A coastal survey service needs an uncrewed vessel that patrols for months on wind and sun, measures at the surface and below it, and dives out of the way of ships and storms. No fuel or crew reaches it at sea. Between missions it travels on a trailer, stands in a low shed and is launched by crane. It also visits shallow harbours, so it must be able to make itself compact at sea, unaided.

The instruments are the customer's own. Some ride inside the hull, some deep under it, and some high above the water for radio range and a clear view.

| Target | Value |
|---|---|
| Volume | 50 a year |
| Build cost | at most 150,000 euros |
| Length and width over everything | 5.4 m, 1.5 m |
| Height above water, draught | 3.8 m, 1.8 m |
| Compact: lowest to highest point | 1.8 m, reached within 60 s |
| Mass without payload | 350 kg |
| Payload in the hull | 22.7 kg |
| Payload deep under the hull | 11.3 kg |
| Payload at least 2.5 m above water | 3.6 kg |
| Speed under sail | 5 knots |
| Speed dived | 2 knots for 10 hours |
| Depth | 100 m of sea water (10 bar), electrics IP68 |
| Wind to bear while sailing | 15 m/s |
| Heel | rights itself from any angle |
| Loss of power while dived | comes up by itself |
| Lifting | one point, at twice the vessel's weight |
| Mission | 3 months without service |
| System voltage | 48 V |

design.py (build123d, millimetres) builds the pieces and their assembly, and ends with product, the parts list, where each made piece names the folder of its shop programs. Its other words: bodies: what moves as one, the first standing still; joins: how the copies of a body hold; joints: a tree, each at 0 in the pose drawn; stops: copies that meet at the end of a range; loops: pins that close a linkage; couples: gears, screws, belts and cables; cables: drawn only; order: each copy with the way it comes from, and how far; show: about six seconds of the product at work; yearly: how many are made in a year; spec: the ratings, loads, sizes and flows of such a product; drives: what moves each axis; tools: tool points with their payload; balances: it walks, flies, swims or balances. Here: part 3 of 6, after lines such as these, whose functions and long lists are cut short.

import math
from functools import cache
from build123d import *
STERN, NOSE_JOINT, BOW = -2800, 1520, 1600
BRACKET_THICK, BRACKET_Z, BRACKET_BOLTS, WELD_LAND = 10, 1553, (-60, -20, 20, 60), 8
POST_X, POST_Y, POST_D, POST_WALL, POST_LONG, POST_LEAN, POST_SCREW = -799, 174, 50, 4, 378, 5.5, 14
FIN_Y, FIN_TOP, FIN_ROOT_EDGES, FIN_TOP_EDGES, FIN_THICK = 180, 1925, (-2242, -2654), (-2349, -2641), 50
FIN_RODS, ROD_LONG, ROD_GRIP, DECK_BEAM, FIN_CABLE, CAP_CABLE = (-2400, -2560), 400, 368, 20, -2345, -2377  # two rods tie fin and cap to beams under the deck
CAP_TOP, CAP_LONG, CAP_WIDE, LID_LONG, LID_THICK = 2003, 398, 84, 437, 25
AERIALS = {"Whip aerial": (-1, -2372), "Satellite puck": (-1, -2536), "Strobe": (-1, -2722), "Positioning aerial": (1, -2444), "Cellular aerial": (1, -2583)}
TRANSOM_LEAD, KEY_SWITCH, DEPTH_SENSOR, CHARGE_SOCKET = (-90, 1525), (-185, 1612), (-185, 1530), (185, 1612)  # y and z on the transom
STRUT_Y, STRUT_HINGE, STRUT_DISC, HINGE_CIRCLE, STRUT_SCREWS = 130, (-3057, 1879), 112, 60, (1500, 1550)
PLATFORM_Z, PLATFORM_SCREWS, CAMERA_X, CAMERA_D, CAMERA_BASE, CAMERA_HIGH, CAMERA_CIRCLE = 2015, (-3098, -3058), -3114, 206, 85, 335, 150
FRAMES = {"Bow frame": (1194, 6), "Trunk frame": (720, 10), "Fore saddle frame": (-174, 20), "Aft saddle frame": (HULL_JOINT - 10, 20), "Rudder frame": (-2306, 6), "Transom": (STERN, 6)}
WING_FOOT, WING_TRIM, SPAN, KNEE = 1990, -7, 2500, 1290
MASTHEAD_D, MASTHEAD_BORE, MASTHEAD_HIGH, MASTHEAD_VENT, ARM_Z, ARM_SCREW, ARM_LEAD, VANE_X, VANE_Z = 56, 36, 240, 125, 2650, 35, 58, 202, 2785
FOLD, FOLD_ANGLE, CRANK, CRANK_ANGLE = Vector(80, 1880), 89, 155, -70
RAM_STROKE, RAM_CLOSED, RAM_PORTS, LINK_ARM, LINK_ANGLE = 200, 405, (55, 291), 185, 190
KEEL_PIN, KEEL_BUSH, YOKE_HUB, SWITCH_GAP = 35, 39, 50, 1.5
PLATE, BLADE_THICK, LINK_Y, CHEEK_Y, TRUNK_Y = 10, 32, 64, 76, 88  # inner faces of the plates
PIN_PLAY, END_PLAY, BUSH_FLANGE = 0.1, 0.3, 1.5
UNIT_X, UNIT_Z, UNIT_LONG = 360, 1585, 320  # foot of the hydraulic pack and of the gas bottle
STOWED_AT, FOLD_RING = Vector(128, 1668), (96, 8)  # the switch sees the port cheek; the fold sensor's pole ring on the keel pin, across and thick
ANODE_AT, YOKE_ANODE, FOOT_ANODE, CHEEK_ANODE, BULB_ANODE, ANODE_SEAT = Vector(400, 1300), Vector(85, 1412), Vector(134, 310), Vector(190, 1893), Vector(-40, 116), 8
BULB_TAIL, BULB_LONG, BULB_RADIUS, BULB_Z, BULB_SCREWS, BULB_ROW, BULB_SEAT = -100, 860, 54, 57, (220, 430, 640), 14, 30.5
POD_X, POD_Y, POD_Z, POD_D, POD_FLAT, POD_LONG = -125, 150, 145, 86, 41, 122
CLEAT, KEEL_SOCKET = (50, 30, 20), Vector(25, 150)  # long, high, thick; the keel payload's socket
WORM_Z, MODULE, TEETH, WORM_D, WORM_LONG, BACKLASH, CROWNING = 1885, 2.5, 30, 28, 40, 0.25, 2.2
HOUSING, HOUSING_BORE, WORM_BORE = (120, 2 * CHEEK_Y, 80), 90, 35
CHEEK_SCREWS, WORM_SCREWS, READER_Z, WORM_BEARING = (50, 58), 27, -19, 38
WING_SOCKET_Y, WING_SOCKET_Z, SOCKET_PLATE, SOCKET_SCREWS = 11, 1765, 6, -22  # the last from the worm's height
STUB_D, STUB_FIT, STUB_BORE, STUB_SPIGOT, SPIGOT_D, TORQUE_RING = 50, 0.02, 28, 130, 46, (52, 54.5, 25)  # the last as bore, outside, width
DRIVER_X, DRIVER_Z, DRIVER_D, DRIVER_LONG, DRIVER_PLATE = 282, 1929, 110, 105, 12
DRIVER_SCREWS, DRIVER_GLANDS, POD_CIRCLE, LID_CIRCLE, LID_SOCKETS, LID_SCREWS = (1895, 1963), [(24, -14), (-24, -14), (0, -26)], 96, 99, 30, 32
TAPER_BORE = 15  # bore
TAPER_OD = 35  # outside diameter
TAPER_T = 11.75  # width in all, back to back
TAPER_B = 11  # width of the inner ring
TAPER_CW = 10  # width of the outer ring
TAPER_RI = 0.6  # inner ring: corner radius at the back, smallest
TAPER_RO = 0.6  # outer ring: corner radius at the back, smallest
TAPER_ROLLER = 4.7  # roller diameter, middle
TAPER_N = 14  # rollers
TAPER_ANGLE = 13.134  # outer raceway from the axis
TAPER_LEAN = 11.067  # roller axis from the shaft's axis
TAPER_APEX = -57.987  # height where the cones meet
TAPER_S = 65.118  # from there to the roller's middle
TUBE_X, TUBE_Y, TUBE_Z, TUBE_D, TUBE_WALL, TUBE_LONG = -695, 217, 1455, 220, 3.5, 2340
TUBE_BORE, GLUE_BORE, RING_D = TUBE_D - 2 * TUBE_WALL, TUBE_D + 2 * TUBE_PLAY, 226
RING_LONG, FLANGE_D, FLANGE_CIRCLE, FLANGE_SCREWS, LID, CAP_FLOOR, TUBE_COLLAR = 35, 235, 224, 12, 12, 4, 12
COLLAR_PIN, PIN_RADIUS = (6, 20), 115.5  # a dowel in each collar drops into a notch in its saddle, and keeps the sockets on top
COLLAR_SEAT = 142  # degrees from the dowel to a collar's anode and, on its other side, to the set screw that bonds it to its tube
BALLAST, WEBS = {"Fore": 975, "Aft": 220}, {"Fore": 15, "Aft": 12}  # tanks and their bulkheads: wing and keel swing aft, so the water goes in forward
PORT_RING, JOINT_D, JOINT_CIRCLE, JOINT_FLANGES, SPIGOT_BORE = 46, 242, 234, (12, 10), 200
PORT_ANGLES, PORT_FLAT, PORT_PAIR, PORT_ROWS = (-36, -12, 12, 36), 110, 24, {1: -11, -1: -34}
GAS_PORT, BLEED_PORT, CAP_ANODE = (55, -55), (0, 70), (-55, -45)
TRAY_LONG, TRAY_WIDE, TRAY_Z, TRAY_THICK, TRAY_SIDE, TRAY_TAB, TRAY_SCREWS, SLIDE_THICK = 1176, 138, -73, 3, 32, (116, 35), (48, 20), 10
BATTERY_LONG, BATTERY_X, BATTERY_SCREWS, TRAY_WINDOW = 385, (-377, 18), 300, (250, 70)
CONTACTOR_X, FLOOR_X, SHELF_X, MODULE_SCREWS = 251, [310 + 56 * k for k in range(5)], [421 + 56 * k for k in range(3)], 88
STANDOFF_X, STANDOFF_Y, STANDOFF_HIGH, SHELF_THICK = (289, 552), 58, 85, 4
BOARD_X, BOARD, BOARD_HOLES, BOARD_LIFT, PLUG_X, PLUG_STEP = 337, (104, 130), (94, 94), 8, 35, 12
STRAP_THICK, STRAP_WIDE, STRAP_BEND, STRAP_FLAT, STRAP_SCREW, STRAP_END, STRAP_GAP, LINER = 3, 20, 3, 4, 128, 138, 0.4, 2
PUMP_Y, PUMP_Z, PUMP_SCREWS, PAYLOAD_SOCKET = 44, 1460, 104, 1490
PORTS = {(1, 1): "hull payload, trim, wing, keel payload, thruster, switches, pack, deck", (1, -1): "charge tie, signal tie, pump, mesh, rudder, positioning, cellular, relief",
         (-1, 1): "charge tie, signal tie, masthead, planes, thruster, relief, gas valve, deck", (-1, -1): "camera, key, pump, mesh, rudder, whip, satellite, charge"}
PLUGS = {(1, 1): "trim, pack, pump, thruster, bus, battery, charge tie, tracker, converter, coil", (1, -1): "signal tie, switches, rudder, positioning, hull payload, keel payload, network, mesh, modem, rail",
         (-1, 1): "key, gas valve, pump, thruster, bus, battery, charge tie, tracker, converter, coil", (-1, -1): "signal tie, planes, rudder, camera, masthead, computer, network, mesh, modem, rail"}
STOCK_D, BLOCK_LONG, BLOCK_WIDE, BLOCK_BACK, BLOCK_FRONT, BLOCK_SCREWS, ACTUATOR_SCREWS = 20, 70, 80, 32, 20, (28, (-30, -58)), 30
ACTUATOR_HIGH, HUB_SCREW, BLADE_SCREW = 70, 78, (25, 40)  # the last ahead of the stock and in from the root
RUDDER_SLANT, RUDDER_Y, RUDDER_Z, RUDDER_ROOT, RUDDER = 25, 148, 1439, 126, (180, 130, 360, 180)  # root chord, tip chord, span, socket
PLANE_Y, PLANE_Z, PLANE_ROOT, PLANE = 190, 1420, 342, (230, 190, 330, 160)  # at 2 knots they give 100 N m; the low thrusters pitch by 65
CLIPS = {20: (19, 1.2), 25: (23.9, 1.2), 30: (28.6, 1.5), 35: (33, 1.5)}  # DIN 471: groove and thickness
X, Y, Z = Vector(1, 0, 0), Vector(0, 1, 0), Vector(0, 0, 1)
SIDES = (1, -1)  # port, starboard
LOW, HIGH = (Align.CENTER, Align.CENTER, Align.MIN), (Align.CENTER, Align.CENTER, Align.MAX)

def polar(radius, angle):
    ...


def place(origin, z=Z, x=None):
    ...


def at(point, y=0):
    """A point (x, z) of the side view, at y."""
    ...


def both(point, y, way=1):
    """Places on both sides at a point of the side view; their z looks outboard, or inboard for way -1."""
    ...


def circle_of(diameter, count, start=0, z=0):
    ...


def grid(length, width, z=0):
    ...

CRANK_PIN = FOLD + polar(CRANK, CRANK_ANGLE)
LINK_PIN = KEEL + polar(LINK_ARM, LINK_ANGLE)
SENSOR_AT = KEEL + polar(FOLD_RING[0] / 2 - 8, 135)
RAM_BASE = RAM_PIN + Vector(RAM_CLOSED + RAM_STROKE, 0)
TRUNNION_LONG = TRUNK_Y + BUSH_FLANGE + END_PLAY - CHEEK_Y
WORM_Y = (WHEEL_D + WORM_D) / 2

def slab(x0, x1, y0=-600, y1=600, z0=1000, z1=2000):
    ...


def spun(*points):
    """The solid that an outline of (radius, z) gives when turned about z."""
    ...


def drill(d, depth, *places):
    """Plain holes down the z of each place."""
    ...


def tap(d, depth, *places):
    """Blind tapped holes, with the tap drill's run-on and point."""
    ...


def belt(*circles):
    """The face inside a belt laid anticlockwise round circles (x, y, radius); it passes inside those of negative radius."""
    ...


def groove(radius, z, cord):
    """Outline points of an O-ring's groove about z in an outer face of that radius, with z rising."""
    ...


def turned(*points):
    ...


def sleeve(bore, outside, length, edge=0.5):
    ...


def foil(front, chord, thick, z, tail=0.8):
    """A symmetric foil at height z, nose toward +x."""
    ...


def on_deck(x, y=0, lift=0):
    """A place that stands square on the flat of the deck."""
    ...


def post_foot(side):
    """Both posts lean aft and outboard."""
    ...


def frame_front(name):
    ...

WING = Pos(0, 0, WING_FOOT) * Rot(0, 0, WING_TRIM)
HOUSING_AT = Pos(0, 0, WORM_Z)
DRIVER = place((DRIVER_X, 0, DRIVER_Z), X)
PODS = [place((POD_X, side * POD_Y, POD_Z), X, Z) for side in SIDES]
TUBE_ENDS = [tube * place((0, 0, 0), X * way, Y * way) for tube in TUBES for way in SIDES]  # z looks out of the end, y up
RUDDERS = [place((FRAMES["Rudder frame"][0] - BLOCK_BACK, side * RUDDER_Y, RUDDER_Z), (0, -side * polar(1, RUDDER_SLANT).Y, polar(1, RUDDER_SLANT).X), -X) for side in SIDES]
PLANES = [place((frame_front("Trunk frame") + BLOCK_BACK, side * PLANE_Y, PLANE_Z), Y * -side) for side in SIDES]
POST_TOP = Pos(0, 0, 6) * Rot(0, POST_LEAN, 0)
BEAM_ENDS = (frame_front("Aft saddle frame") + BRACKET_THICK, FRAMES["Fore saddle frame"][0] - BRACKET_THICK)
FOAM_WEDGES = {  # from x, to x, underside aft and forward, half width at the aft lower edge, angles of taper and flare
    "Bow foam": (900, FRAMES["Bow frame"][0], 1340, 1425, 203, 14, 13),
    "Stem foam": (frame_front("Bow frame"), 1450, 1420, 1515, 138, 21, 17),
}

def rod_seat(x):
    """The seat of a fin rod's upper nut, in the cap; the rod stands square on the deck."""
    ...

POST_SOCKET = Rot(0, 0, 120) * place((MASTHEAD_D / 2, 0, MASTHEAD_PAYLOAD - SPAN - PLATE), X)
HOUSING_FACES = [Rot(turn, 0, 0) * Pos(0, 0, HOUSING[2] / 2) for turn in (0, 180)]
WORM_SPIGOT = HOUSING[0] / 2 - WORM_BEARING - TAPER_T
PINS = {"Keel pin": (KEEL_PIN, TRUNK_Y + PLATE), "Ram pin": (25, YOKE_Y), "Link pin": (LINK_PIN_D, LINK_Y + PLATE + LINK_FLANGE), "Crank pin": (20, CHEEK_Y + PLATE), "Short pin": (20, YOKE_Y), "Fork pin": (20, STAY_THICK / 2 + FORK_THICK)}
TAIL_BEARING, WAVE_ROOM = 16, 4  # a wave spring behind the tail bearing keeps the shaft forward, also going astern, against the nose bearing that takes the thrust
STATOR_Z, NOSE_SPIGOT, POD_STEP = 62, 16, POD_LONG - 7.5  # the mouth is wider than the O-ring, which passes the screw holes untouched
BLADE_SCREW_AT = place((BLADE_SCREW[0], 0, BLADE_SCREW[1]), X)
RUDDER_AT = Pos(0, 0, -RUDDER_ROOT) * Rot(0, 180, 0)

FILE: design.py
@cache
def make_plane_shaft():
    with BuildPart() as part:
        Cylinder((STOCK_D - PIN_PLAY) / 2, 2 * (PLANE_ROOT + PLANE[3] - 1))
        drill(6, 30, place((12, 0, HUB_SCREW - PLANE_Y), X))
        drill(8, 30, *(place((12, 0, side * (PLANE_ROOT + BLADE_SCREW[1])), X) for side in SIDES))
    return part.part


def control_blade(root, tip, span, socket):
    """A long set screw, driven from the leading edge through the stock, is the cross pin: it bears in the blade on both sides."""
    with BuildPart() as part:
        add(Solid.make_loft([foil(0.27 * chord, chord, 0.17 * chord, z) for chord, z in ((root, 0), (tip, span))]))
        drill(STOCK_D + 0.1, socket, place((0, 0, 0), -Z))
        extrude(BLADE_SCREW_AT * Pos(0, 0, 40) * belt((0, 0, 4.15), (0, -6, 0)), 40 + 2 * BLADE_SCREW[0] + 2, dir=-X, mode=Mode.SUBTRACT)  # a teardrop, for printing
        with Locations((0.27 * root, 0, BLADE_SCREW[1])):
            Box(16, 40, 14, mode=Mode.SUBTRACT)  # a blunt mouth for it
    return part.part


@cache
def make_rudder():
    return control_blade(*RUDDER)


@cache
def make_dive_plane():
    return control_blade(*PLANE)


# ---------------------------------------------------------------- Pressure hulls

CAP_Z = TUBE_LONG / 2 + RING_LONG  # along the tube from its middle
SPIGOT_LONG, CAP_RINGS = 27, (-19, -9)
JOINT_Z = -PORT_RING - JOINT_FLANGES[0]  # from the fore bulkhead's dry face. The hull parts here, and its after half draws off the tray
TUBE_LENGTHS = {**{end: length - RING_LONG for end, length in BALLAST.items()}, "Dry": 2 * CAP_Z - sum(BALLAST.values()) - sum(WEBS.values()) + JOINT_Z - RING_LONG}
TRAY_X = TUBE_X + CAP_Z - BALLAST["Fore"] - WEBS["Fore"] - TRAY_LONG / 2
TRAY_HOLES = [place((side * TRAY_SCREWS[0], TRAY_Z + TRAY_SCREWS[1], 0), -Z) for side in SIDES]
BULKHEAD_ANODE = Rot(0, 0, -60) * place((0, RING_D / 2, WEBS["Fore"] / 2), Y)
COLLAR_SEATS = [Rot(0, 0, side * COLLAR_SEAT) * place((JOINT_D / 2, 0, TUBE_COLLAR / 2), X) for side in SIDES]
SHELF_Z = TRAY_Z + TRAY_THICK + STANDOFF_HIGH


@cache
def make_pressure_tube(section):
    """Drawn tube as it comes: its ends are bonded, and every O-ring seals in a turned ring."""
    return sleeve(TUBE_BORE, TUBE_D, TUBE_LENGTHS[section], 0)


@cache
def make_tube_collar():
    """Bored to suit the tube as it is measured."""
    with BuildPart() as part:
        add(sleeve(TUBE_D + 0.2, JOINT_D, TUBE_COLLAR))
        drill(COLLAR_PIN[0], TUBE_COLLAR, Pos(PIN_RADIUS, 0, TUBE_COLLAR))
        drill(6, 12, *COLLAR_SEATS)
    return part.part


def glue_socket(floor, way):
    """Outline points of a socket for a tube's end, from its outside to its floor; it opens along z (1) or against it (-1)."""
    mouth, outside, bore = floor + way * RING_LONG, RING_D / 2, GLUE_BORE / 2
    return (outside, mouth - way * 0.5), (outside - 0.5, mouth), (bore + 0.8, mouth), (bore, mouth - way * 2), (bore, floor)


def sealing_spigot(face):
    """Outline points of a hollow spigot with two O-rings, from its tip up to the flange's face."""
    radius, tip = TUBE_BORE / 2 - 0.06, face - SPIGOT_LONG
    return (SPIGOT_BORE / 2, tip), (radius - 1, tip), (radius, tip + 2.5), *(p for z in CAP_RINGS for p in groove(radius, face + z, 3.53)), (radius, face)


def flanged_ring(flange, thick):
    """z = 0 lies on the tube's end."""
    bore = TUBE_BORE / 2
    return spun(*glue_socket(0, -1)[::-1], (RING_D / 2, RING_LONG - thick), (flange, RING_LONG - thick), (flange, RING_LONG - 0.5), (flange - 0.5, RING_LONG), (bore + 1, RING_LONG), (bore, RING_LONG - 3), (bore, 0))


def flange_screws(circle, z):
    return circle_of(circle, FLANGE_SCREWS, 15, z)


@cache
def make_end_ring():
    """At the 12 bar of the bleed valve its screws carry 3.6 kN each, and its glue 1.8 MPa."""
    with BuildPart() as part:
        add(flanged_ring(FLANGE_D / 2, 16))
        tap(5, 10, *flange_screws(FLANGE_CIRCLE, RING_LONG))
    return part.part


@cache
def make_joint_ring():
    with BuildPart() as part:
        add(flanged_ring(JOINT_D / 2, JOINT_FLANGES[1]))
        drill(4.5, JOINT_FLANGES[1], *flange_screws(JOINT_CIRCLE, RING_LONG))
    return part.part


def end_cap_blank():
    flange = FLANGE_D / 2
    return turned((0, -CAP_FLOOR), (SPIGOT_BORE / 2, -CAP_FLOOR), *sealing_spigot(0), (flange - 0.5, 0), (flange, 0.5), (flange, LID - 1), (flange - 1, LID), (0, LID))


@cache
def make_end_cap():
    with BuildPart() as part:
        add(end_cap_blank())
        drill(5.5, LID, *flange_screws(FLANGE_CIRCLE, LID))
        drill(10, LID + CAP_FLOOR, Pos(*GAS_PORT, LID), Pos(*BLEED_PORT, LID))
        drill(16, LID + CAP_FLOOR, Pos(0, 0, LID))
        tap(6, 10, Pos(*CAP_ANODE, LID))
    return part.part


def port_flat(angle):
    """The middle line of a flat on top of the bulkhead; z looks out of it, and x forward."""
    return Rot(0, 0, -angle) * place((0, PORT_FLAT, 0), Y, Z)


def port_row(way):
    """The eight ports of the fore (1) or aft (-1) row, from starboard to port; x looks the way in which their cables leave."""
    return [port_flat(angle) * Pos(PORT_ROWS[way], k * PORT_PAIR / 2, 0) * Rot(0, 0, 90 - 90 * way) for angle in PORT_ANGLES for k in (-1, 1)]


def bulkhead_blank():
    flange, web = JOINT_D / 2, WEBS["Fore"]
    return turned((0, 0), (SPIGOT_BORE / 2, 0), *sealing_spigot(JOINT_Z), (flange - 0.5, JOINT_Z), (flange, JOINT_Z + 0.5), (flange, -PORT_RING), (RING_D / 2, -PORT_RING), *glue_socket(web, 1), (0, web))


@cache
def make_bulkhead():
    """z = 0 is its dry face. It carries the tray, and behind it a ring with the hull's sockets, so that no cable crosses a tank."""
    with BuildPart() as part:
        add(bulkhead_blank())
        with Locations(*map(port_flat, PORT_ANGLES)):
            add(slab(1 - PORT_RING, 1, -40, 40, 0, 10), mode=Mode.SUBTRACT)
        drill(12, 15, *port_row(1), *port_row(-1))
        drill(4, JOINT_FLANGES[0], *flange_screws(JOINT_CIRCLE, -PORT_RING))
        tap(5, 10, *TRAY_HOLES)
        tap(6, 10, BULKHEAD_ANODE)
    return part.part


@cache
def make_aft_bulkhead():
    """z = 0 is its dry face."""
    return turned((0, 0), *glue_socket(0, -1)[::-1], *glue_socket(WEBS["Aft"], 1), (0, WEBS["Aft"]))


@cache
def make_tray_slide():
    """Carries the tray's free end in the tube."""
    with BuildPart() as part:
        with BuildSketch():
            Circle(TUBE_BORE / 2 - 0.5)
            with Locations((0, 28)):
                Circle(62, mode=Mode.SUBTRACT)
        extrude(amount=SLIDE_THICK)
        drill(5, SLIDE_THICK, *(Pos(p.position + Z * SLIDE_THICK) for p in TRAY_HOLES))
    return part.part


def module_screws(places):
    return [(x, side * MODULE_SCREWS / 2) for x in places for side in SIDES]


STANDOFFS = [(x, side * STANDOFF_Y) for x in STANDOFF_X for side in SIDES]
BATTERY_BOLTS = [(x + side * BATTERY_SCREWS / 2, side * 30) for x in BATTERY_X for side in SIDES]


@cache
def make_tray():
    t = TRAY_THICK
    with BuildPart() as part:
        for plane, width, height, length in ((Plane.YZ, TRAY_WIDE, TRAY_SIDE, TRAY_LONG - 4 * t), (Plane.XZ, TRAY_LONG, TRAY_TAB[1], TRAY_TAB[0])):
            with BuildSketch(plane):
                with Locations((0, height)):
                    RectangleRounded(width, 2 * height, 2 * t)
                    RectangleRounded(width - 2 * t, 2 * (height - t), t, mode=Mode.SUBTRACT)
                Rectangle(width + 2, 2 * height, mode=Mode.INTERSECT)
            extrude(amount=length / 2, both=True)
        with BuildSketch():
            with Locations(*((x, 0) for x in BATTERY_X)):
                RectangleRounded(*TRAY_WINDOW, 15)
        extrude(amount=t, mode=Mode.SUBTRACT)
        drill(6.6, t, *(Pos(x, y, t) for x, y in BATTERY_BOLTS))
        drill(5.5, t, *(place((way * TRAY_LONG / 2, side * TRAY_SCREWS[0], TRAY_SCREWS[1]), X * way) for way in SIDES for side in SIDES))
        drill(4.5, t, *(Pos(x, y, t) for x, y in STANDOFFS))
        drill(3, t, *(Pos(x, y, t) for x, y in module_screws((CONTACTOR_X, *FLOOR_X))))
    return part.part


@cache
def make_shelf():
    with BuildPart() as part:
        with BuildSketch():
            with Locations((sum(STANDOFF_X) / 2, 0)):
                RectangleRounded(STANDOFF_X[1] - STANDOFF_X[0] + 16, 2 * STANDOFF_Y + 16, 6)
        extrude(amount=SHELF_THICK)
        drill(4.5, SHELF_THICK, *(Pos(x, y, SHELF_THICK) for x, y in STANDOFFS))
        drill(3, SHELF_THICK, *(Pos(x, y, SHELF_THICK) for x, y in module_screws(SHELF_X)), *(Pos(BOARD_X, 0, 0) * p for p in grid(*BOARD_HOLES, SHELF_THICK)))
    return part.part


def bare_board():
    with BuildPart() as part:
        with BuildSketch():
            RectangleRounded(*BOARD, 3)
            with GridLocations(*BOARD_HOLES, 2, 2):
                Circle(1.6, mode=Mode.SUBTRACT)
        extrude(amount=1.6)
    return part.part


@cache
def make_power_board():
    return bare_board()


@cache
def make_controller_board():
    return bare_board()


STRAP_RADIUS = TUBE_D / 2 + LINER
STRAP_REACH = STRAP_RADIUS + STRAP_THICK + STRAP_BEND
STRAP_LEAN = math.degrees(math.asin((STRAP_THICK + STRAP_BEND) / math.hypot(STRAP_REACH, STRAP_FLAT)) + math.atan(STRAP_FLAT / STRAP_REACH))
STRAP_TOE = polar(STRAP_REACH, STRAP_LEAN) + polar(STRAP_FLAT, STRAP_LEAN - 90)  # centre of the bend at its foot


@cache
def make_strap():
    t, toe = STRAP_THICK, STRAP_TOE
    with BuildPart() as part:
        with BuildSketch(Plane.XZ):
            with BuildLine():
                for lift in (0, t):
                    hoop, bend = STRAP_RADIUS + lift, STRAP_BEND + t - lift
                    Line((STRAP_END, lift), (toe.X, lift))
                    ThreePointArc((toe.X, lift), toe + polar(bend, 225), toe + polar(bend, 180 + STRAP_LEAN))
                    Line(toe + polar(bend, 180 + STRAP_LEAN), polar(hoop, STRAP_LEAN))
                    ThreePointArc(polar(hoop, STRAP_LEAN), polar(hoop, 45), (0, hoop))
                Line((STRAP_END, 0), (STRAP_END, t))
                Line((0, STRAP_RADIUS), (0, STRAP_RADIUS + t))
            make_face()
        extrude(amount=STRAP_WIDE / 2, both=True)
        drill(6.6, t, Pos(STRAP_SCREW, 0, t))
        mirror(about=Plane.YZ)
    return part.part


@cache
def make_strap_liner():
    """Keeps the stainless strap off the aluminium. The screws close the gap under the strap's feet, which squeezes it by 20 %."""
    with BuildPart() as part:
        with BuildSketch(Plane.XZ):
            Circle(STRAP_RADIUS)
            Circle(TUBE_D / 2, mode=Mode.SUBTRACT)
            with Locations((0, 12)):
                Rectangle(2 * STRAP_END, TUBE_D, align=(Align.CENTER, Align.MIN), mode=Mode.INTERSECT)
        extrude(amount=STRAP_WIDE / 2, both=True)
    return part.part


# ---------------------------------------------------------------- Standard parts

HEADS = {"ISO4762": {3: 5.5, 4: 7, 5: 8.5, 6: 10, 8: 13, 10: 16, 12: 18}, "ISO7380": {4: 7.6, 5: 9.5, 8: 14}}
SOCKETS = {3: 2.5, 4: 3, 5: 4, 6: 5, 8: 6, 10: 8, 12: 10}


def hexagon(flats, z0, z1, mode=Mode.ADD):
    add(Solid.extrude(Pos(0, 0, z0) * Face(Wire.make_polygon([polar(flats / math.sqrt(3), 60 * k) for k in range(6)])), (0, 0, z1 - z0)), mode=mode)


@cache
def screw(code):
    standard, size = code.split()
    d, length = map(float, size.lstrip("M").split("x"))
    tip = [(0, -length), (0.4 * d, -length), (d / 2, 0.1 * d - length)]
    with BuildPart() as part:
        if standard == "ISO4762":
            rim = HEADS[standard][d] / 2
            add(spun(*tip, (d / 2, 0), (rim, 0), (rim, 0.9 * d), (rim - 0.1 * d, d), (0, d)))
            hexagon(SOCKETS[d], 0.45 * d, d, Mode.SUBTRACT)
        elif standard == "ISO7380":
            rim = HEADS[standard][d] / 2
            add(spun(*tip, (d / 2, 0), (rim, 0), (rim, 0.08 * d), (0.78 * rim, 0.34 * d), (0.42 * d, 0.55 * d), (0, 0.55 * d)))
            hexagon(0.6 * d, 0.2 * d, d, Mode.SUBTRACT)
        elif standard == "ISO4026":
            add(spun(*tip, (d / 2, -0.1 * d), (0.4 * d, 0), (0, 0)))
            hexagon(d / 2, -0.6 * d, 0, Mode.SUBTRACT)
        elif standard == "ISO10642":
            add(spun(*tip, (d / 2, -0.62 * d), (1.12 * d, 0), (0, 0)))
            hexagon(0.62 * d, -0.44 * d, 0, Mode.SUBTRACT)
        else:
            add(spun((0, -length), (0.1 * d, -length), (d / 2, 0.8 * d - length), (d / 2, 0), (0.95 * d, 0), (0.95 * d, 0.48 * d), (0.62 * d, 0.83 * d), (0, 0.83 * d)))
            hexagon(0.6 * d, 0.4 * d, d, Mode.SUBTRACT)
    return part.part


@cache
def make_lock_nut(d):
    flats, body, high = {4: (7, 3.2, 5), 6: (10, 5.2, 7), 8: (13, 6.8, 9.2), 10: (16, 8.4, 11.4)}[d]
    with BuildPart() as part:
        hexagon(flats, 0, body)
        add(spun((0, body), (0.47 * flats, body), (0.4 * flats, high), (0, high)))
        drill(d, high, Pos(0, 0, high))
    return part.part


@cache
def make_washer():
    return sleeve(8.4, 16, 1.6, 0)


@cache
def make_shim(bore, outside, thick):
    return sleeve(bore, outside, thick, 0)


@cache
def make_wave_washer():
    """One strip in four turns of 3.5 waves, crest to crest, 6 high when free. It presses with 120 N, and is drawn 0.1 into both seats."""
    thick, turns, crests, gap = 0.5, 4, 7, 0.02  # a turn's crests point down and up alternately
    pitch = (WAVE_ROOM + 0.2 + gap) / turns
    angles = [k * 360 / crests for k in range(turns * crests)]
    heights = [k // crests * pitch + k % 2 * (pitch - thick - gap) - 0.1 for k in range(turns * crests)]

    def wave(radius):
        points = [polar(radius, angle) + Z * z for angle, z in zip(angles, heights)]
        return Edge.make_spline(points, [polar(radius, angle + 90) for angle in angles], parameters=[math.radians(angle) for angle in angles], scale=False)

    with BuildPart() as part:
        add(Solid.extrude(Face.make_surface_from_curves(wave(11), wave(13.5)), Z * thick))
    return part.part


@cache
def make_fin_rod():
    return turned((0, 0), (3.2, 0), (4, 0.8), (4, ROD_LONG - 0.8), (3.2, ROD_LONG), (0, ROD_LONG))


@cache
def make_dowel(d, length):
    return turned((0, 0), (d / 2 - 0.3, 0), (d / 2, 1), (d / 2, length - 1), (d / 2 - 0.3, length), (0, length))


@cache
def make_standoff(d, flats, high):
    with BuildPart() as part:
        hexagon(flats, 0, high)
        Cylinder(d / 2, 2 * d, align=HIGH)
        drill(d, 2 * d, Pos(0, 0, high))
    return part.part


@cache
def make_circlip(d):
    inner, thick = CLIPS[d][0] / 2, CLIPS[d][1]
    with BuildPart() as part:
        with BuildSketch():
            with Locations((0, 0.5)):
                Circle(inner + 2.4)
            with Locations((0, -inner - 1)):
                RectangleRounded(11.6, 6, 1.5)
            Circle(inner, mode=Mode.SUBTRACT)
            Rectangle(3.6, 2 * inner, align=(Align.CENTER, Align.MAX), mode=Mode.SUBTRACT)
            with Locations(*((side * 3.8, -inner - 1.8) for side in SIDES)):
                Circle(1, mode=Mode.SUBTRACT)
        extrude(amount=thick)
    return part.part


@cache
def make_flanged_bush(bore, outside, reach, flange):
    rim = outside / 2 + (3.5 if bore < 30 else 4)
    return turned((bore / 2, -reach), (outside / 2 - 0.6, -reach), (outside / 2, 1 - reach), (outside / 2, 0), (rim, 0), (rim, flange), (bore / 2 + 0.4, flange), (bore / 2, flange - 0.4))


@cache
def make_plain_bush():
    return sleeve(20, 23, PLATE, 0.4)


@cache
def make_ram_bush():
    return sleeve(25, 28, 30, 0.4)


BEARINGS = {"6910": (50, 72, 12), "6001": (12, 28, 8)}


@cache
def make_bearing(name, ring):
    bore, outside, width = BEARINGS[name]
    between = bore + 0.32 * (outside - bore)
    return sleeve(bore, between, width, 0) if ring == "inner" else sleeve(between + 0.6, outside, width, 0.3)


@cache
def make_mast_bearing(ring):
    """The balls are drawn as one bead round the inner ring; it runs in the outer ring's groove."""
    (bore, outside, width), wall, ball = BEARINGS["6910"], 3.5, 6
    with BuildPart() as part:
        add(sleeve(bore, bore + 2 * wall, width, 0) if ring == "inner" else sleeve(outside - 2 * wall, outside, width, 0.3))
        with Locations((0, 0, width / 2)):
            Torus((bore + outside) / 4, ball / 2 + 0.02 * (ring == "outer"), mode=Mode.ADD if ring == "inner" else Mode.SUBTRACT)
    return part.part


def make_taper_outer_ring():
    slope = math.tan(math.radians(TAPER_ANGLE))
    with BuildPart() as ring:
        Cylinder(TAPER_OD / 2, TAPER_CW, align=(Align.CENTER, Align.CENTER, Align.MIN))
        fillet(ring.edges().filter_by(GeomType.CIRCLE).sort_by(Axis.Z)[0], TAPER_RO)
        Cone(0.04 - TAPER_APEX * slope, 0.04 + (TAPER_CW - TAPER_APEX) * slope, TAPER_CW, align=(Align.CENTER, Align.CENTER, Align.MIN), mode=Mode.SUBTRACT)
    return ring.part


def make_taper_inner_ring():
    half = math.radians(TAPER_ANGLE - TAPER_LEAN)  # the roller's own taper
    slope = math.tan(math.radians(TAPER_LEAN) - half)
    long = 0.68 * TAPER_B
    low, high = TAPER_T - 0.87 * TAPER_B, TAPER_T - 0.19 * TAPER_B  # the raceway lies between two ribs
    r_low, r_high = (low - TAPER_APEX) * slope + 0.05, (high - TAPER_APEX) * slope + 0.05
    cage = (TAPER_BORE + TAPER_OD) / 4 + 0.2 * TAPER_ROLLER
    flare = 0.41 * TAPER_B * math.tan(math.radians(TAPER_LEAN))
    with BuildPart() as ring:
        with Locations((0, 0, (low + high) / 2)):
            Cone(cage - flare, cage + flare, 0.82 * TAPER_B)
            Cone(cage - flare - 0.12 * TAPER_ROLLER, cage + flare - 0.12 * TAPER_ROLLER, 0.82 * TAPER_B, mode=Mode.SUBTRACT)
        with Locations(*[Rot(0, 0, 360 * k / TAPER_N) * Pos(0, 0, TAPER_APEX) * Rot(0, TAPER_LEAN, 0) * Pos(0, 0, TAPER_S) for k in range(TAPER_N)]):
            Cone((TAPER_S - long / 2) * math.tan(half), (TAPER_S + long / 2) * math.tan(half), long)
        with BuildSketch(Plane.XZ):
            Polygon((TAPER_BORE / 2, TAPER_T - TAPER_B), (r_low + 0.12 * TAPER_ROLLER, TAPER_T - TAPER_B), (r_low + 0.12 * TAPER_ROLLER, low), (r_low, low), (r_high, high),
                    (r_high + 0.35 * TAPER_ROLLER, high), (r_high + 0.35 * TAPER_ROLLER, TAPER_T), (TAPER_BORE / 2, TAPER_T), align=None)
        revolve(axis=Axis.Z)
        fillet(ring.edges().filter_by(GeomType.CIRCLE).group_by(Axis.Z)[-1].sort_by(SortBy.RADIUS)[0], TAPER_RI)
    return ring.part

@cache
def make_lip_seal(bore, outside, width):
    r, room = bore / 2, (outside - bore) / 2
    ring = [(0.93, 0), (1, 0.1), (1, 0.9), (0.93, 1), (0.76, 1), (0.72, 0.28), (0.4, 0.28), (0.45, 0.85), (0.3, 0.95), (0, 0.72), (0.28, 0.28), (0.3, 0)]
    return turned(*((r + a * room, b * width) for a, b in ring))


@cache
def o_ring(bore, cord):
    with BuildPart() as part:
        Torus((bore + cord) / 2, cord / 2)
    return part.part


def gland(thread, reach, flats, bore, high=18):
    """A fitting with a hexagon; z = 0 lies on the wall."""
    with BuildPart() as part:
        hexagon(flats, 0, 8)
        add(spun((0, -reach), (thread / 2, -reach), (thread / 2, 1), (flats / 2 - 1, 1), (flats / 2 - 1, high - 2), (flats / 2 - 2, high), (0, high)))
        if bore:
            drill(bore, high + reach, Pos(0, 0, high))
    return part.part


@cache
def make_penetrator():
    return gland(10, 10, 14, 6.4)


@cache
def make_short_penetrator():
    return gland(10, 6, 14, 6.4)


@cache
def make_hose_fitting():
    return gland(16.7, 10, 22, 6, 24)


@cache
def make_gas_fitting():
    return gland(10, 10, 14, 3)


@cache
def make_service_socket():
    return gland(10, 12, 17, 0, 32)


@cache
def make_bleed_valve():
    return gland(10, 10, 17, 0, 26)


@cache
def make_relief_valve():
    return gland(12, 10, 17, 0, 26)


@cache
def make_hull_socket():
    return gland(12, 10, 17, 0, 20)


PLUG_LEAD = place((22, 0, 34), X)


@cache
def make_hull_plug():
    """z = 0 lies on the bulkhead; its sleeve screws onto the socket."""
    with BuildPart() as part:
        add(spun((7.5, 8.5), (9.5, 8.5), (9.5, 25), (7.5, 27), (7.5, 40), (5.5, 42), (0, 42), (0, 20), (7.5, 20)))
        with Locations(PLUG_LEAD):
            Cylinder(5, PLUG_LEAD.position.X, align=HIGH)
    return part.part


WING_PLUG, WING_TAIL, AERIAL_PLUG = 34, 22, 20  # lengths


@cache
def make_wing_socket():
    """z = 0 lies on the socket plate; its lead is moulded into the tail."""
    with BuildPart() as part:
        hexagon(17, 0, 4)
        add(spun((0, -WING_TAIL), (4, -WING_TAIL), (4.5, -SOCKET_PLATE), (6, -SOCKET_PLATE), (6, 16), (0, 16)))
    return part.part


@cache
def make_wing_plug():
    """16 across, so that it passes the cable bush beside the other lead. It shares z = 0 with its socket."""
    return turned((6, 4.5), (8, 4.5), (8, 22), (6, 24), (4.5, WING_PLUG), (0, WING_PLUG), (0, 16), (6, 16))


@cache
def make_aerial_plug():
    """8 across, so that it passes the holes in deck, fin and cap beside another lead. It is pushed onto the aerial's nipple."""
    return turned((2.47, 0), (4, 0), (4, 14), (3, AERIAL_PLUG), (0, AERIAL_PLUG), (0, 8), (2.47, 8))


HOSE_PORT, UNION_LONG = 12, 40


@cache
def make_hose_union():
    """Its nut screws onto a port, and its ferrule is swaged on the hose."""
    with BuildPart() as part:
        hexagon(22, 0.5, 15)
        add(spun((0, 15), (8.5, 15), (8.5, UNION_LONG - 1), (7.5, UNION_LONG), (0, UNION_LONG)))
        drill(8, UNION_LONG, Pos(0, 0, UNION_LONG))
        drill(16, HOSE_PORT, Rot(180, 0, 0))
    return part.part


@cache
def make_grommet():
    return turned((5, 1.5), (9, 1.5), (9, 0), (7, 0), (7, -4.2), (7.6, -4.2), (7, -5.5), (5, -5.5))


@cache
def make_transom_grommet():
    panel = FRAMES["Transom"][1]
    return turned((11, 3), (19, 3), (19, 0), (16, 0), (16, -panel), (18, -panel), (17, -panel - 3), (11, -panel - 3))


@cache
def make_anode():
    return turned((3.3, 0), (20, 0), (20, 11), (16, 17), (6, 17), (6, ANODE_SEAT), (3.3, ANODE_SEAT))


# ---------------------------------------------------------------- Bought units


@cache
def make_ram_barrel():
    """The base pin lies along y at the origin, and the rod leaves toward +x."""
    front = RAM_CLOSED - 41
    with BuildPart() as part:
        add(Rot(0, 90, 0) * spun((0, 29), (28, 29), (30, 31), (30, front - 2), (28, front), (0, front)))
        with Locations(*((x, 0, 0) for x in RAM_PORTS)):
            Cylinder(12.5, 40, align=LOW)
        drill(16.7, 12, *(Pos(x, 0, 40) for x in RAM_PORTS))
        add(Rot(0, 90, 0) * spun((0, 51), (25, 51), (25, front - 73), (15.05, front - 73), (15.05, front + 1), (0, front + 1)), mode=Mode.SUBTRACT)
        ram_eye(0, 1)
    return part.part


def ram_eye(x, way):
    with Locations(place((x, 0, 0), Y)):
        Cylinder(25, 30)
        with Locations((way * 15, 0)):
            Box(30, 40, 30)
        Cylinder(14, 30, mode=Mode.SUBTRACT)


@cache
def make_ram_rod():
    with BuildPart() as part:
        add(Rot(0, 90, 0) * spun((0, 51), (24.95, 51), (24.95, 91), (15, 91), (15, RAM_CLOSED - 27), (0, RAM_CLOSED - 27)))
        ram_eye(RAM_CLOSED, -1)
    return part.part


UNIT_FOOT, UNIT_D, UNIT_RISE = 6, 96, 55
UNIT_Y, UNIT_TOP = TRUNK_Y + PLATE + UNIT_FOOT + UNIT_D / 2, UNIT_Z + UNIT_RISE + UNIT_D / 2 + 14
PACK_PORTS, BOTTLE_PORTS, PILOT_PORT = (70, 100, -110), (-10, 15, 40, 65, 90), -35  # along the valve blocks; the last of each is the cable's, and both have the pilot's


def side_unit(side, profile, block):
    """A round unit with a valve block on top, on a foot for the trunk plate. Its origin is the middle of the foot."""
    axis = Pos(0, side * (UNIT_FOOT + UNIT_D / 2), UNIT_RISE)
    with BuildPart() as part:
        with BuildSketch(Plane.XZ.offset(-UNIT_FOOT * (side > 0))):
            RectangleRounded(UNIT_LONG + 24, 60, 8)
            with GridLocations(UNIT_LONG, 36, 2, 2):
                Circle(3.3, mode=Mode.SUBTRACT)
        extrude(amount=UNIT_FOOT)
        add(axis * Rot(0, 90, 0) * spun(*profile))
        with Locations(*((x, side * (UNIT_FOOT + 15), 20) for x in (-70, 70))):
            Box(30, 32, 60)
        with Locations(axis * Pos(sum(block) / 2, 0, 0)):
            Box(block[1] - block[0], 30, UNIT_D / 2 + 14, align=LOW)
    return part.part


@cache
def make_hydraulic_pack():
    return side_unit(1, [(0, -145), (36, -145), (40, -141), (40, -30), (48, -30), (48, 135), (40, 145), (0, 145)], (-125, 115))


@cache
def make_gas_bottle():
    return side_unit(-1, [(0, -145), (24, -143), (40, -133), (48, -112), (48, 80), (40, 104), (16, 120), (16, 145), (0, 145)], (-50, 105))


PUMP_PORTS, PUMP_D = (70, 110, 150), 64  # aft hose, fore hose, cable


@cache
def make_ballast_pump():
    """Its foot lies on z = 0; the ports look toward +y, and it draws through the strainer at its end."""
    with BuildPart() as part:
        with BuildSketch():
            RectangleRounded(50, PUMP_SCREWS + 20, 8)
            with GridLocations(0, PUMP_SCREWS, 1, 2):
                Circle(3.3, mode=Mode.SUBTRACT)
        extrude(amount=6)
        add(spun((0, 0), (PUMP_D / 2, 0), (PUMP_D / 2, 175), (26, 180), (20, 180), (20, 200), (0, 200)))
        with Locations(*(place((0, 0, z), Y) for z in PUMP_PORTS)):
            Cylinder(8, PUMP_D / 2 + HOSE_PORT, align=LOW)
    return part.part


@cache
def make_bladder(end):
    """Its port is screwed through the end cap, whose z = 0 it shares. It is drawn full; afloat it lies flat."""
    tail, radius = 2 - BALLAST[end], TUBE_BORE / 2 - 2.5
    wall = lambda inset: [(16, -12 - inset), (84 - inset, -14 - inset), (97 - inset, -26), (radius - inset, -40), (radius - inset, tail + 14), (radius - 5 - inset, tail + 4 + inset), (radius - 16, tail + inset), (0, tail + inset)]
    return turned((4, LID + HOSE_PORT), (8, LID + HOSE_PORT), (8, -CAP_FLOOR), (16, -CAP_FLOOR), *wall(0), *wall(1)[::-1], (4, -13))


BATTERY_TOP, BATTERY_PLUG = 66, Vector(170, 60, 71)


@cache
def make_battery():
    """Its origin is on the pressure tube's axis."""
    floor = TRAY_Z + TRAY_THICK
    with BuildPart() as part:
        with BuildSketch(Plane.YZ):
            Circle(98)
            with Locations((0, TRAY_Z + TRAY_SIDE + 1)):
                Rectangle(200, BATTERY_TOP - TRAY_Z - TRAY_SIDE - 1, align=(Align.CENTER, Align.MIN), mode=Mode.INTERSECT)
            with Locations((0, floor)):
                Rectangle(126, 40, align=(Align.CENTER, Align.MIN))
        extrude(amount=BATTERY_LONG / 2, both=True)
        with Locations(BATTERY_PLUG):
            Box(24, 14, 10)
        drill(6, 12, *(place((side * BATTERY_SCREWS / 2, side * 30, floor), -Z) for side in SIDES))
    return part.part


def footed(length, width, high, spacing, thick, hole=3.4):
    """A potted box on a foot with two holes along y."""
    with BuildPart() as part:
        with BuildSketch():
            RectangleRounded(length - 8, spacing + 12, 4)
            with GridLocations(0, spacing, 1, 2):
                Circle(hole / 2, mode=Mode.SUBTRACT)
        extrude(amount=thick)
        with BuildSketch():
            RectangleRounded(length, width, 4)
        extrude(amount=high)
    return part.part


MODULE_HIGH, CONTACTOR_HIGH = 32, 70


@cache
def make_module():
    return footed(52, 76, MODULE_HIGH, MODULE_SCREWS, 3)


@cache
def make_contactor():
    return footed(50, 56, CONTACTOR_HIGH, MODULE_SCREWS, 3)


@cache
def make_trim_driver():
    return footed(44, 52, 60, 2 * LID_SCREWS, 4, 4.5)


SWITCH_LONG, KEY_DEEP = 45, 12


@cache
def make_sensor():
    """An M12 x 1 barrel to IEC 60947-5-2. z = 0 is its sensing face, and its lead leaves the far end sideways."""
    return turned((0, 0), (5.5, 0), (6, 0.5), (6, SWITCH_LONG - 1), (5, SWITCH_LONG), (0, SWITCH_LONG))


@cache
def make_sensor_nut():
    with BuildPart() as part:
        hexagon(17, 0, 4)
        drill(12, 4, Pos(0, 0, 4))
    return part.part


@cache
def make_magnet_key():
    """Screws onto the key switch by hand; z = 0 lies on the switch's face."""
    with BuildPart() as part:
        add(spun((6, -KEY_DEEP), (10, -KEY_DEEP), (10, 6), (8, 8), (0, 8), (0, 0), (6, 0)))
        with BuildSketch(Plane.XZ):
            with Locations((0, 13)):
                RectangleRounded(32, 18, 6)
                Circle(3, mode=Mode.SUBTRACT)  # for a lanyard
        extrude(amount=2.5, both=True)
    return part.part


@cache
def make_encoder_ring():
    return sleeve(STUB_D + 0.08, 66, 18)


@cache
def make_fold_ring():
    return sleeve(KEEL_PIN, *FOLD_RING)


@cache
def make_encoder_reader():
    return gland(12, 26, 17, 0, 16)


@cache
def make_compensator():
    with BuildPart() as part:
        hexagon(17, 0, 6)
        add(spun((0, -10), (5, -10), (5, 6), (14, 6), (15, 7), (15, 52), (12, 56), (0, 56)))
    return part.part


GEARMOTOR_LONG = 130


@cache
def make_gearmotor_case():
    """z = 0 lies on the trim housing, as for the worm's cap."""
    spigot = WORM_BORE / 2 - 0.03
    with BuildPart() as part:
        add(spun((14.5, -WORM_SPIGOT), (spigot - 0.8, -WORM_SPIGOT), (spigot, 2 - WORM_SPIGOT), *groove(spigot, -5, 2), (spigot, 0), (34, 0), (34, 8), (21, 8), (21, 62), (22, 62), (22, GEARMOTOR_LONG - 3), (19, GEARMOTOR_LONG),
                 (0, GEARMOTOR_LONG), (0, 24), (6.05, 24), (6.05, 6), (10, 6), (10, -9), (14.5, -9)))
        add(slab(-24, 24, -50, 50, -20, 200), mode=Mode.INTERSECT)
        drill(5.5, 8, *circle_of(2 * WORM_SCREWS, 2, 90, 8))
    return part.part


@cache
def make_gearmotor_output():
    with BuildPart() as part:
        add(spun((0, -1.7), (8.5, -1.7), (8.5, 5.7), (6, 5.7), (6, 23.7), (0, 23.7)))
        add(slab(-7.5, 7.5, -2.47, 2.47, -8.7, 0))
    return part.part


@cache
def make_stator():
    """The stack between its two winding heads; the leads are on the side of the pod's flat."""
    with BuildPart() as part:
        add(spun((25.5, 0), (26.8, 0), (26.8, -3.5), (28.3, -5), (31.5, -5), (33, -3.5), (33, 0), (35, 0), (35, 18), (33, 18), (33, 21.5), (31.5, 23), (28.3, 23), (26.8, 21.5), (26.8, 18), (25.5, 18)))
        with Locations(*(polar(30, angle) + Z * 22 for angle in (-6, 0, 6))):
            Cylinder(0.9, 16, align=LOW)
    return part.part


@cache
def make_rotor():
    return sleeve(40, 49.8, 22, 0)


ACTUATOR_LEAD = place((90, 0, 45), X)


@cache
def make_actuator_case():
    with BuildPart() as part:
        with BuildSketch():
            SlotOverall(2 * ACTUATOR_SCREWS + 20, 40, rotation=90)
        extrude(amount=6)
        extrude(belt((0, 0, 24), (58, 0, 24)), ACTUATOR_HIGH, dir=Z)
        with Locations(ACTUATOR_LEAD):
            Cylinder(7, 12, align=HIGH)
        drill(28.2, ACTUATOR_HIGH, Pos(0, 0, ACTUATOR_HIGH))
        drill(34, 4, Pos(0, 0, 3))
        drill(6.6, 6, *(Pos(0, side * ACTUATOR_SCREWS, 6) for side in SIDES))
    return part.part


@cache
def make_actuator_output():
    with BuildPart() as part:
        add(spun((10, 2), (16, 2), (16, 3.8), (14, 3.8), (14, ACTUATOR_HIGH + 0.2), (18, ACTUATOR_HIGH + 0.2), (18, HUB_SCREW + 9), (10, HUB_SCREW + 9)))
        add(slab(16, 20, z0=ACTUATOR_HIGH, z1=100), mode=Mode.SUBTRACT)
        drill(6.05, 40, place((16, 0, HUB_SCREW), X))
    return part.part


@cache
def make_camera_base():
    rim = CAMERA_D / 2
    with BuildPart() as part:
        add(spun((0, 0), (rim - 5, 0), (rim - 3, 2), (rim, CAMERA_BASE - 4), (rim - 2, CAMERA_BASE), (40.1, CAMERA_BASE), (40.1, 50), (0, 50)))
        drill(6, 14, *(p * Rot(180, 0, 0) for p in circle_of(CAMERA_CIRCLE, 4, 45)))
    return part.part


def camera_dome(out=0):
    rim, crown = CAMERA_D / 2 + out, 96 + out
    with BuildPart() as part:
        with BuildSketch(Plane.XZ):
            with BuildLine():
                Polyline((0, CAMERA_HIGH + out), (0, 50.2), (40, 50.2), (40, CAMERA_BASE + 0.5), (rim, CAMERA_BASE + 0.5), (rim, CAMERA_BASE + 12), (crown + 2, CAMERA_BASE + 26), (crown, CAMERA_HIGH - 96))
                RadiusArc((crown, CAMERA_HIGH - 96), (0, CAMERA_HIGH + out), -crown)
            make_face()
        revolve(axis=Axis.Z)
    return part.part


def camera_window():
    with BuildPart() as part:
        with BuildSketch(Plane.YZ.offset(20)):
            with Locations((0, CAMERA_HIGH - 92)):
                RectangleRounded(96, 140, 38)
        extrude(amount=100)
        add(camera_dome(-6), mode=Mode.SUBTRACT)
    return part.part


@cache
def make_camera_head():
    with BuildPart() as part:
        add(Rot(0, 0, 180) * camera_dome())
        add(camera_window(), mode=Mode.SUBTRACT)
    return part.part


@cache
def make_camera_window():
    with BuildPart() as part:
        add(Rot(0, 0, 180) * camera_dome())
        add(camera_window(), mode=Mode.INTERSECT)
    return part.part


def nipple(z):
    """Outline points of the socket on the end of an aerial's stud."""
    return (0, z - 8), (2, z - 8), (2.5, z - 7.5), (2.5, z)


WIRED = [name for name in AERIALS if name != "Strobe"]
AERIAL_SHAPES = {"Whip aerial": [(11, 0), (11, 22), (8, 28), (7, 148), (4, 152)], "Satellite puck": [(27, 0), (27, 12), (22, 20), (10, 23)], "Strobe": [(22, 0), (22, 12), (18, 22), (9, 27)],
                 "Positioning aerial": [(28, 0), (28, 22), (24, 40), (15, 53), (5, 57)], "Cellular aerial": [(14, 0), (14, 8), (11, 12), (11, 104), (7, 110)]}


@cache
def make_aerial(name):
    return turned(*(nipple(-LID_THICK) if name in WIRED else [(0, -LID_THICK)]), (6, -LID_THICK), (6, 0), *AERIAL_SHAPES[name], (0, AERIAL_SHAPES[name][-1][1]))


@cache
def make_post_aerial():
    return turned(*nipple(-15), (4.96, -15), (4.96, 0), (12, 0), (12, 30), (9, 36), (9, 310), (0, 312))


LAMP_HIGH = 20


@cache
def make_masthead_lamp():
    return turned((0, -25), (MASTHEAD_BORE / 2 - 0.5, -25), (MASTHEAD_BORE / 2 - 0.04, -24), (MASTHEAD_BORE / 2 - 0.04, 0), (MASTHEAD_D / 2 - 1, 0), (MASTHEAD_D / 2 - 1, LAMP_HIGH), (0, LAMP_HIGH))


@cache
def make_masthead_camera():
    with BuildPart() as part:
        add(spun((0, 0), (MASTHEAD_D / 2, 0), (MASTHEAD_D / 2, 52), (24, 68), (15, 74), (15, 88), (9, 96), (0, 96)))
        add(Pos(-30, 0, 0) * spun((0, 10), (10, 10), (10, 176), (7, 180), (0, 180)))
        add(place((0, 0, 32), X) * spun((0, 0), (12, 0), (12, 33), (0, 33)))
    return part.part


VANE_BODY, CUP_ARM, CUP_D = 62, 68, 56


@cache
def make_anemometer_body():
    return turned((0, -10), (4.96, -10), (4.96, 0), (19, 0), (24, 8), (24, 42), (15, VANE_BODY), (3, VANE_BODY), (3, VANE_BODY + 20), (0, VANE_BODY + 20))


@cache
def make_anemometer_cups():
    with BuildPart() as cup:
        with Locations((CUP_ARM, 0, 0)):
            Sphere(CUP_D / 2)
        with Locations(place((0, 0, 0), X)):
            Cylinder(2.5, CUP_ARM, align=LOW)
        with Locations((CUP_ARM, 0, 0)):
            Sphere(CUP_D / 2 - 1.5, mode=Mode.SUBTRACT)
        add(slab(0, 200, 4, 100, -50, 50), mode=Mode.SUBTRACT)
    with BuildPart() as part:
        add(spun((0, -15.8), (15, -15.8), (15, 8), (8, 26), (4, 38), (0, 40)))
        with PolarLocations(0, 3, 195):
            add(cup.part)
        with Locations(Rot(0, 0, 195) * Pos(CUP_ARM + CUP_D / 2 - 1, 0, 0)):  # the tab speeds and slows the rotor once a turn, which tells the wind's direction
            Box(12, 2, 10, align=(Align.MIN, Align.CENTER, Align.CENTER))
        drill(6.1, 21, Pos(0, 0, 4.2))
    return part.part


# ---------------------------------------------------------------- Where the pieces stand


def across(point):
    return place(at(point), Y)


def aerial_at(name):
    return Pos(AERIALS[name][1], AERIALS[name][0] * FIN_Y, CAP_TOP + LID_THICK)


def strips_at(bay):
    return [Pos(sum(bay) / 2, 0, 0) * Rot(0, 0, turn) for turn in (0, 180)]


def wedge_at(name):
    return Pos(FOAM_WEDGES[name][0], 0, FOAM_WEDGES[name][2])


def row_and_place(table, side, name):
    """Which row of a side holds that port or plug, and its number from inboard."""
    return next((way, names.index(name)) for way in SIDES if name in (names := table[side, way].split(", ")))


def port_at(side, name):
    way, k = row_and_place(PORTS, side, name)
    return BULKHEADS[1 - side] * port_row(way)[::side][k]


def plug_at(side, name):
    """A board's plug from the board's middle, with y outboard."""
    way, k = row_and_place(PLUGS, side, name)
    return way * PLUG_X, (k - 4.5) * PLUG_STEP


def modules_at(name):
    decks, x = (FLOORS, FLOOR_MODULES[name]) if name in FLOOR_MODULES else (SHELVES, SHELF_MODULES[name])
    return [p * Pos(x, 0, 0) for p in decks]


def pin_clips(*pins):
    return [p for name, point in pins for p in both(point, PINS[name][1] + END_PLAY + 0.05)]


HERE = Location()
FLIP = Rot(180, 0, 0)
FINS = [Pos(0, side * FIN_Y, 0) for side in SIDES]
POSTS = [post_foot(side) * POST_TOP for side in SIDES]
DISCS = both(Vector(STRUT_HINGE), STRUT_Y + 2 * PLATE)
CAMERA = Pos(CAMERA_X, 0, PLATFORM_Z + PLATE)
RAM = place(at(RAM_BASE), Z, -X)
LINK_AT = Pos(LINK_PIN) * Rot(0, 0, math.degrees(math.atan2((CRANK_PIN - LINK_PIN).Y, (CRANK_PIN - LINK_PIN).X)))
TRUNNIONS = both(FOLD, CHEEK_Y + PLATE + TRUNNION_LONG)
FOLD_RING_Y = TRUNK_Y - 2 - END_PLAY  # its face
WING_SOCKETS = [place((HOUSING[0] / 2, side * WING_SOCKET_Y, WING_SOCKET_Z), -X, Z) for side in SIDES]
AERIAL_PLUGS = [*(aerial_at(name) * Pos(0, 0, -LID_THICK) * FLIP for name in WIRED), *(post * Pos(0, 0, 20) * FLIP for post in POSTS)]
SWITCHES = [both(spot, y + SWITCH_GAP)[0] for spot, y in ((LINK_PIN, PINS["Link pin"][1] + END_PLAY + 4.7), (STOWED_AT, CHEEK_Y + PLATE), (SENSOR_AT, FOLD_RING_Y))]
STERN_SENSORS = [place((STERN - KEY_DEEP - 2, *KEY_SWITCH), X), place((STERN, *DEPTH_SENSOR), X)]
SENSOR_NUTS = [*(both(spot, TRUNK_Y + PLATE)[0] for spot in (LINK_PIN, STOWED_AT, SENSOR_AT)), *(place((frame_front("Transom"), *spot), X) for spot in (KEY_SWITCH, DEPTH_SENSOR))]
CHARGE_AT = place((STERN, *CHARGE_SOCKET), -X)
PAYLOADS = [place((FRAMES["Fore saddle frame"][0], 0, PAYLOAD_SOCKET), -X), both(KEEL_SOCKET, PLATE / 2)[0], WING * Pos(0, 0, SPAN + PLATE) * POST_SOCKET]
UNITS = [Pos(UNIT_X, side * (TRUNK_Y + PLATE), UNIT_Z) for side in SIDES]
BULB_HALVES = both(Vector(BULB_TAIL, BULB_Z), PLATE / 2)
PYLON = Pos(0, 0, POD_Z + POD_FLAT)
POD_BEARINGS = [pod * Pos(0, 0, z) for pod in PODS for z in (TAIL_BEARING, POD_LONG - NOSE_SPIGOT)]
CAPS = [HOUSING_AT * face for face in HOUSING_FACES]
WORM = place((0, WORM_Y, WORM_Z), X, -Y) * Rot(0, 0, -TEETH * (90 - WING_TRIM))  # its groove meets a tooth
WORM_ENDS = [place((way * HOUSING[0] / 2, WORM_Y, WORM_Z), X * way) for way in SIDES]
WORM_BEARINGS = [end * Pos(0, 0, -WORM_SPIGOT) * FLIP for end in WORM_ENDS]
DRIVER_LID = DRIVER * Pos(0, 0, DRIVER_LONG)
TRIM_DRIVER = DRIVER_LID * Pos(0, 0, -12) * FLIP * Rot(0, 0, 90)
MASTHEAD = WING * Pos(0, 0, SPAN + PLATE + MASTHEAD_HIGH)
VANE = WING * Pos(VANE_X, 0, VANE_Z)
BLOCKS, ACTUATORS = RUDDERS + PLANES, RUDDERS + PLANES[1:]
PLANE_AXLE = place((PLANES[0].position.X, 0, PLANE_Z), Y)
RUDDER_BLADES, PLANE_BLADES = [p * RUDDER_AT for p in RUDDERS], both(Vector(PLANE_AXLE.position.X, PLANE_Z), PLANE_ROOT)
DECK_RIBS = [on_deck(POST_X, 0, -0.02) * place((0, 0, 0), X * side, Y * side) for side in SIDES]
BRACKETS = [Plane.YZ.offset(x).location for x in (BEAM_ENDS[0] - BRACKET_THICK, BEAM_ENDS[1])]
ROD_SEATS = [fin * rod_seat(x) for fin in FINS for x in FIN_RODS]
ROD_ENDS = [*ROD_SEATS, *(seat * Pos(0, 0, -ROD_GRIP) * FLIP for seat in ROD_SEATS)]
END_CAPS = [end * Pos(0, 0, CAP_Z) for end in TUBE_ENDS]
BULKHEADS = [cap * Pos(0, 0, -BALLAST[end] - WEBS[end]) for cap, end in zip(END_CAPS, 2 * [*BALLAST])]
JOINT_RINGS = [wall * Pos(0, 0, JOINT_Z - RING_LONG) for wall in BULKHEADS[::2]]
TRAYS = [Pos(TRAY_X, side * TUBE_Y, TUBE_Z) for side in SIDES]
FLOORS = [tray * Pos(0, 0, TRAY_Z + TRAY_THICK) for tray in TRAYS]
SHELVES = [tray * Pos(0, 0, SHELF_Z + SHELF_THICK) for tray in TRAYS]
SLIDES = [tray * place((-TRAY_LONG / 2 - SLIDE_THICK, 0, 0), X) for tray in TRAYS]
FLOOR_MODULES = dict(zip(("Converter", "Pump driver", "Network switch", "Mesh radio", "Modem"), FLOOR_X))
SHELF_MODULES = dict(zip(("Solar tracker", "Thruster driver", "Pack driver", "Computer"), (*SHELF_X, SHELF_X[-1])))  # the pack's driver is to port and the computer to starboard
BOARDS = [shelf * Pos(BOARD_X, 0, BOARD_LIFT) for shelf in SHELVES]
STRAPS = [place((FRAMES[name][0] + FRAMES[name][1] / 2, side * TUBE_Y, TUBE_Z), Z, Y) for side in SIDES for name in ("Fore saddle frame", "Aft saddle frame")]
TUBE_STOPS = [place((x, side * TUBE_Y, TUBE_Z), way, -Z) for side in SIDES for x, way in ((FRAMES["Fore saddle frame"][0] - END_PLAY, -X), (frame_front("Aft saddle frame") + END_PLAY, X))]
COLLARS = [*TUBE_STOPS, *(place((cap * Pos(0, 0, -(BALLAST["Aft"] + RING_LONG + TUBE_COLLAR) / 2)).position, -X, -Z) for cap in END_CAPS[1::2])]
BONDS, COLLAR_ANODES = zip(*(sorted((collar * seat for seat in COLLAR_SEATS), key=lambda p: abs(p.position.Y)) for collar in COLLARS))  # inboard and outboard
PUMPS = [place((frame_front("Aft saddle frame"), side * PUMP_Y, PUMP_Z), X) for side in SIDES]
UNIONS = [*(cap * Pos(0, 0, LID) for cap in END_CAPS), *(pump * place((0, PUMP_D / 2, z), Y) for pump in PUMPS for z in PUMP_PORTS[:2])]
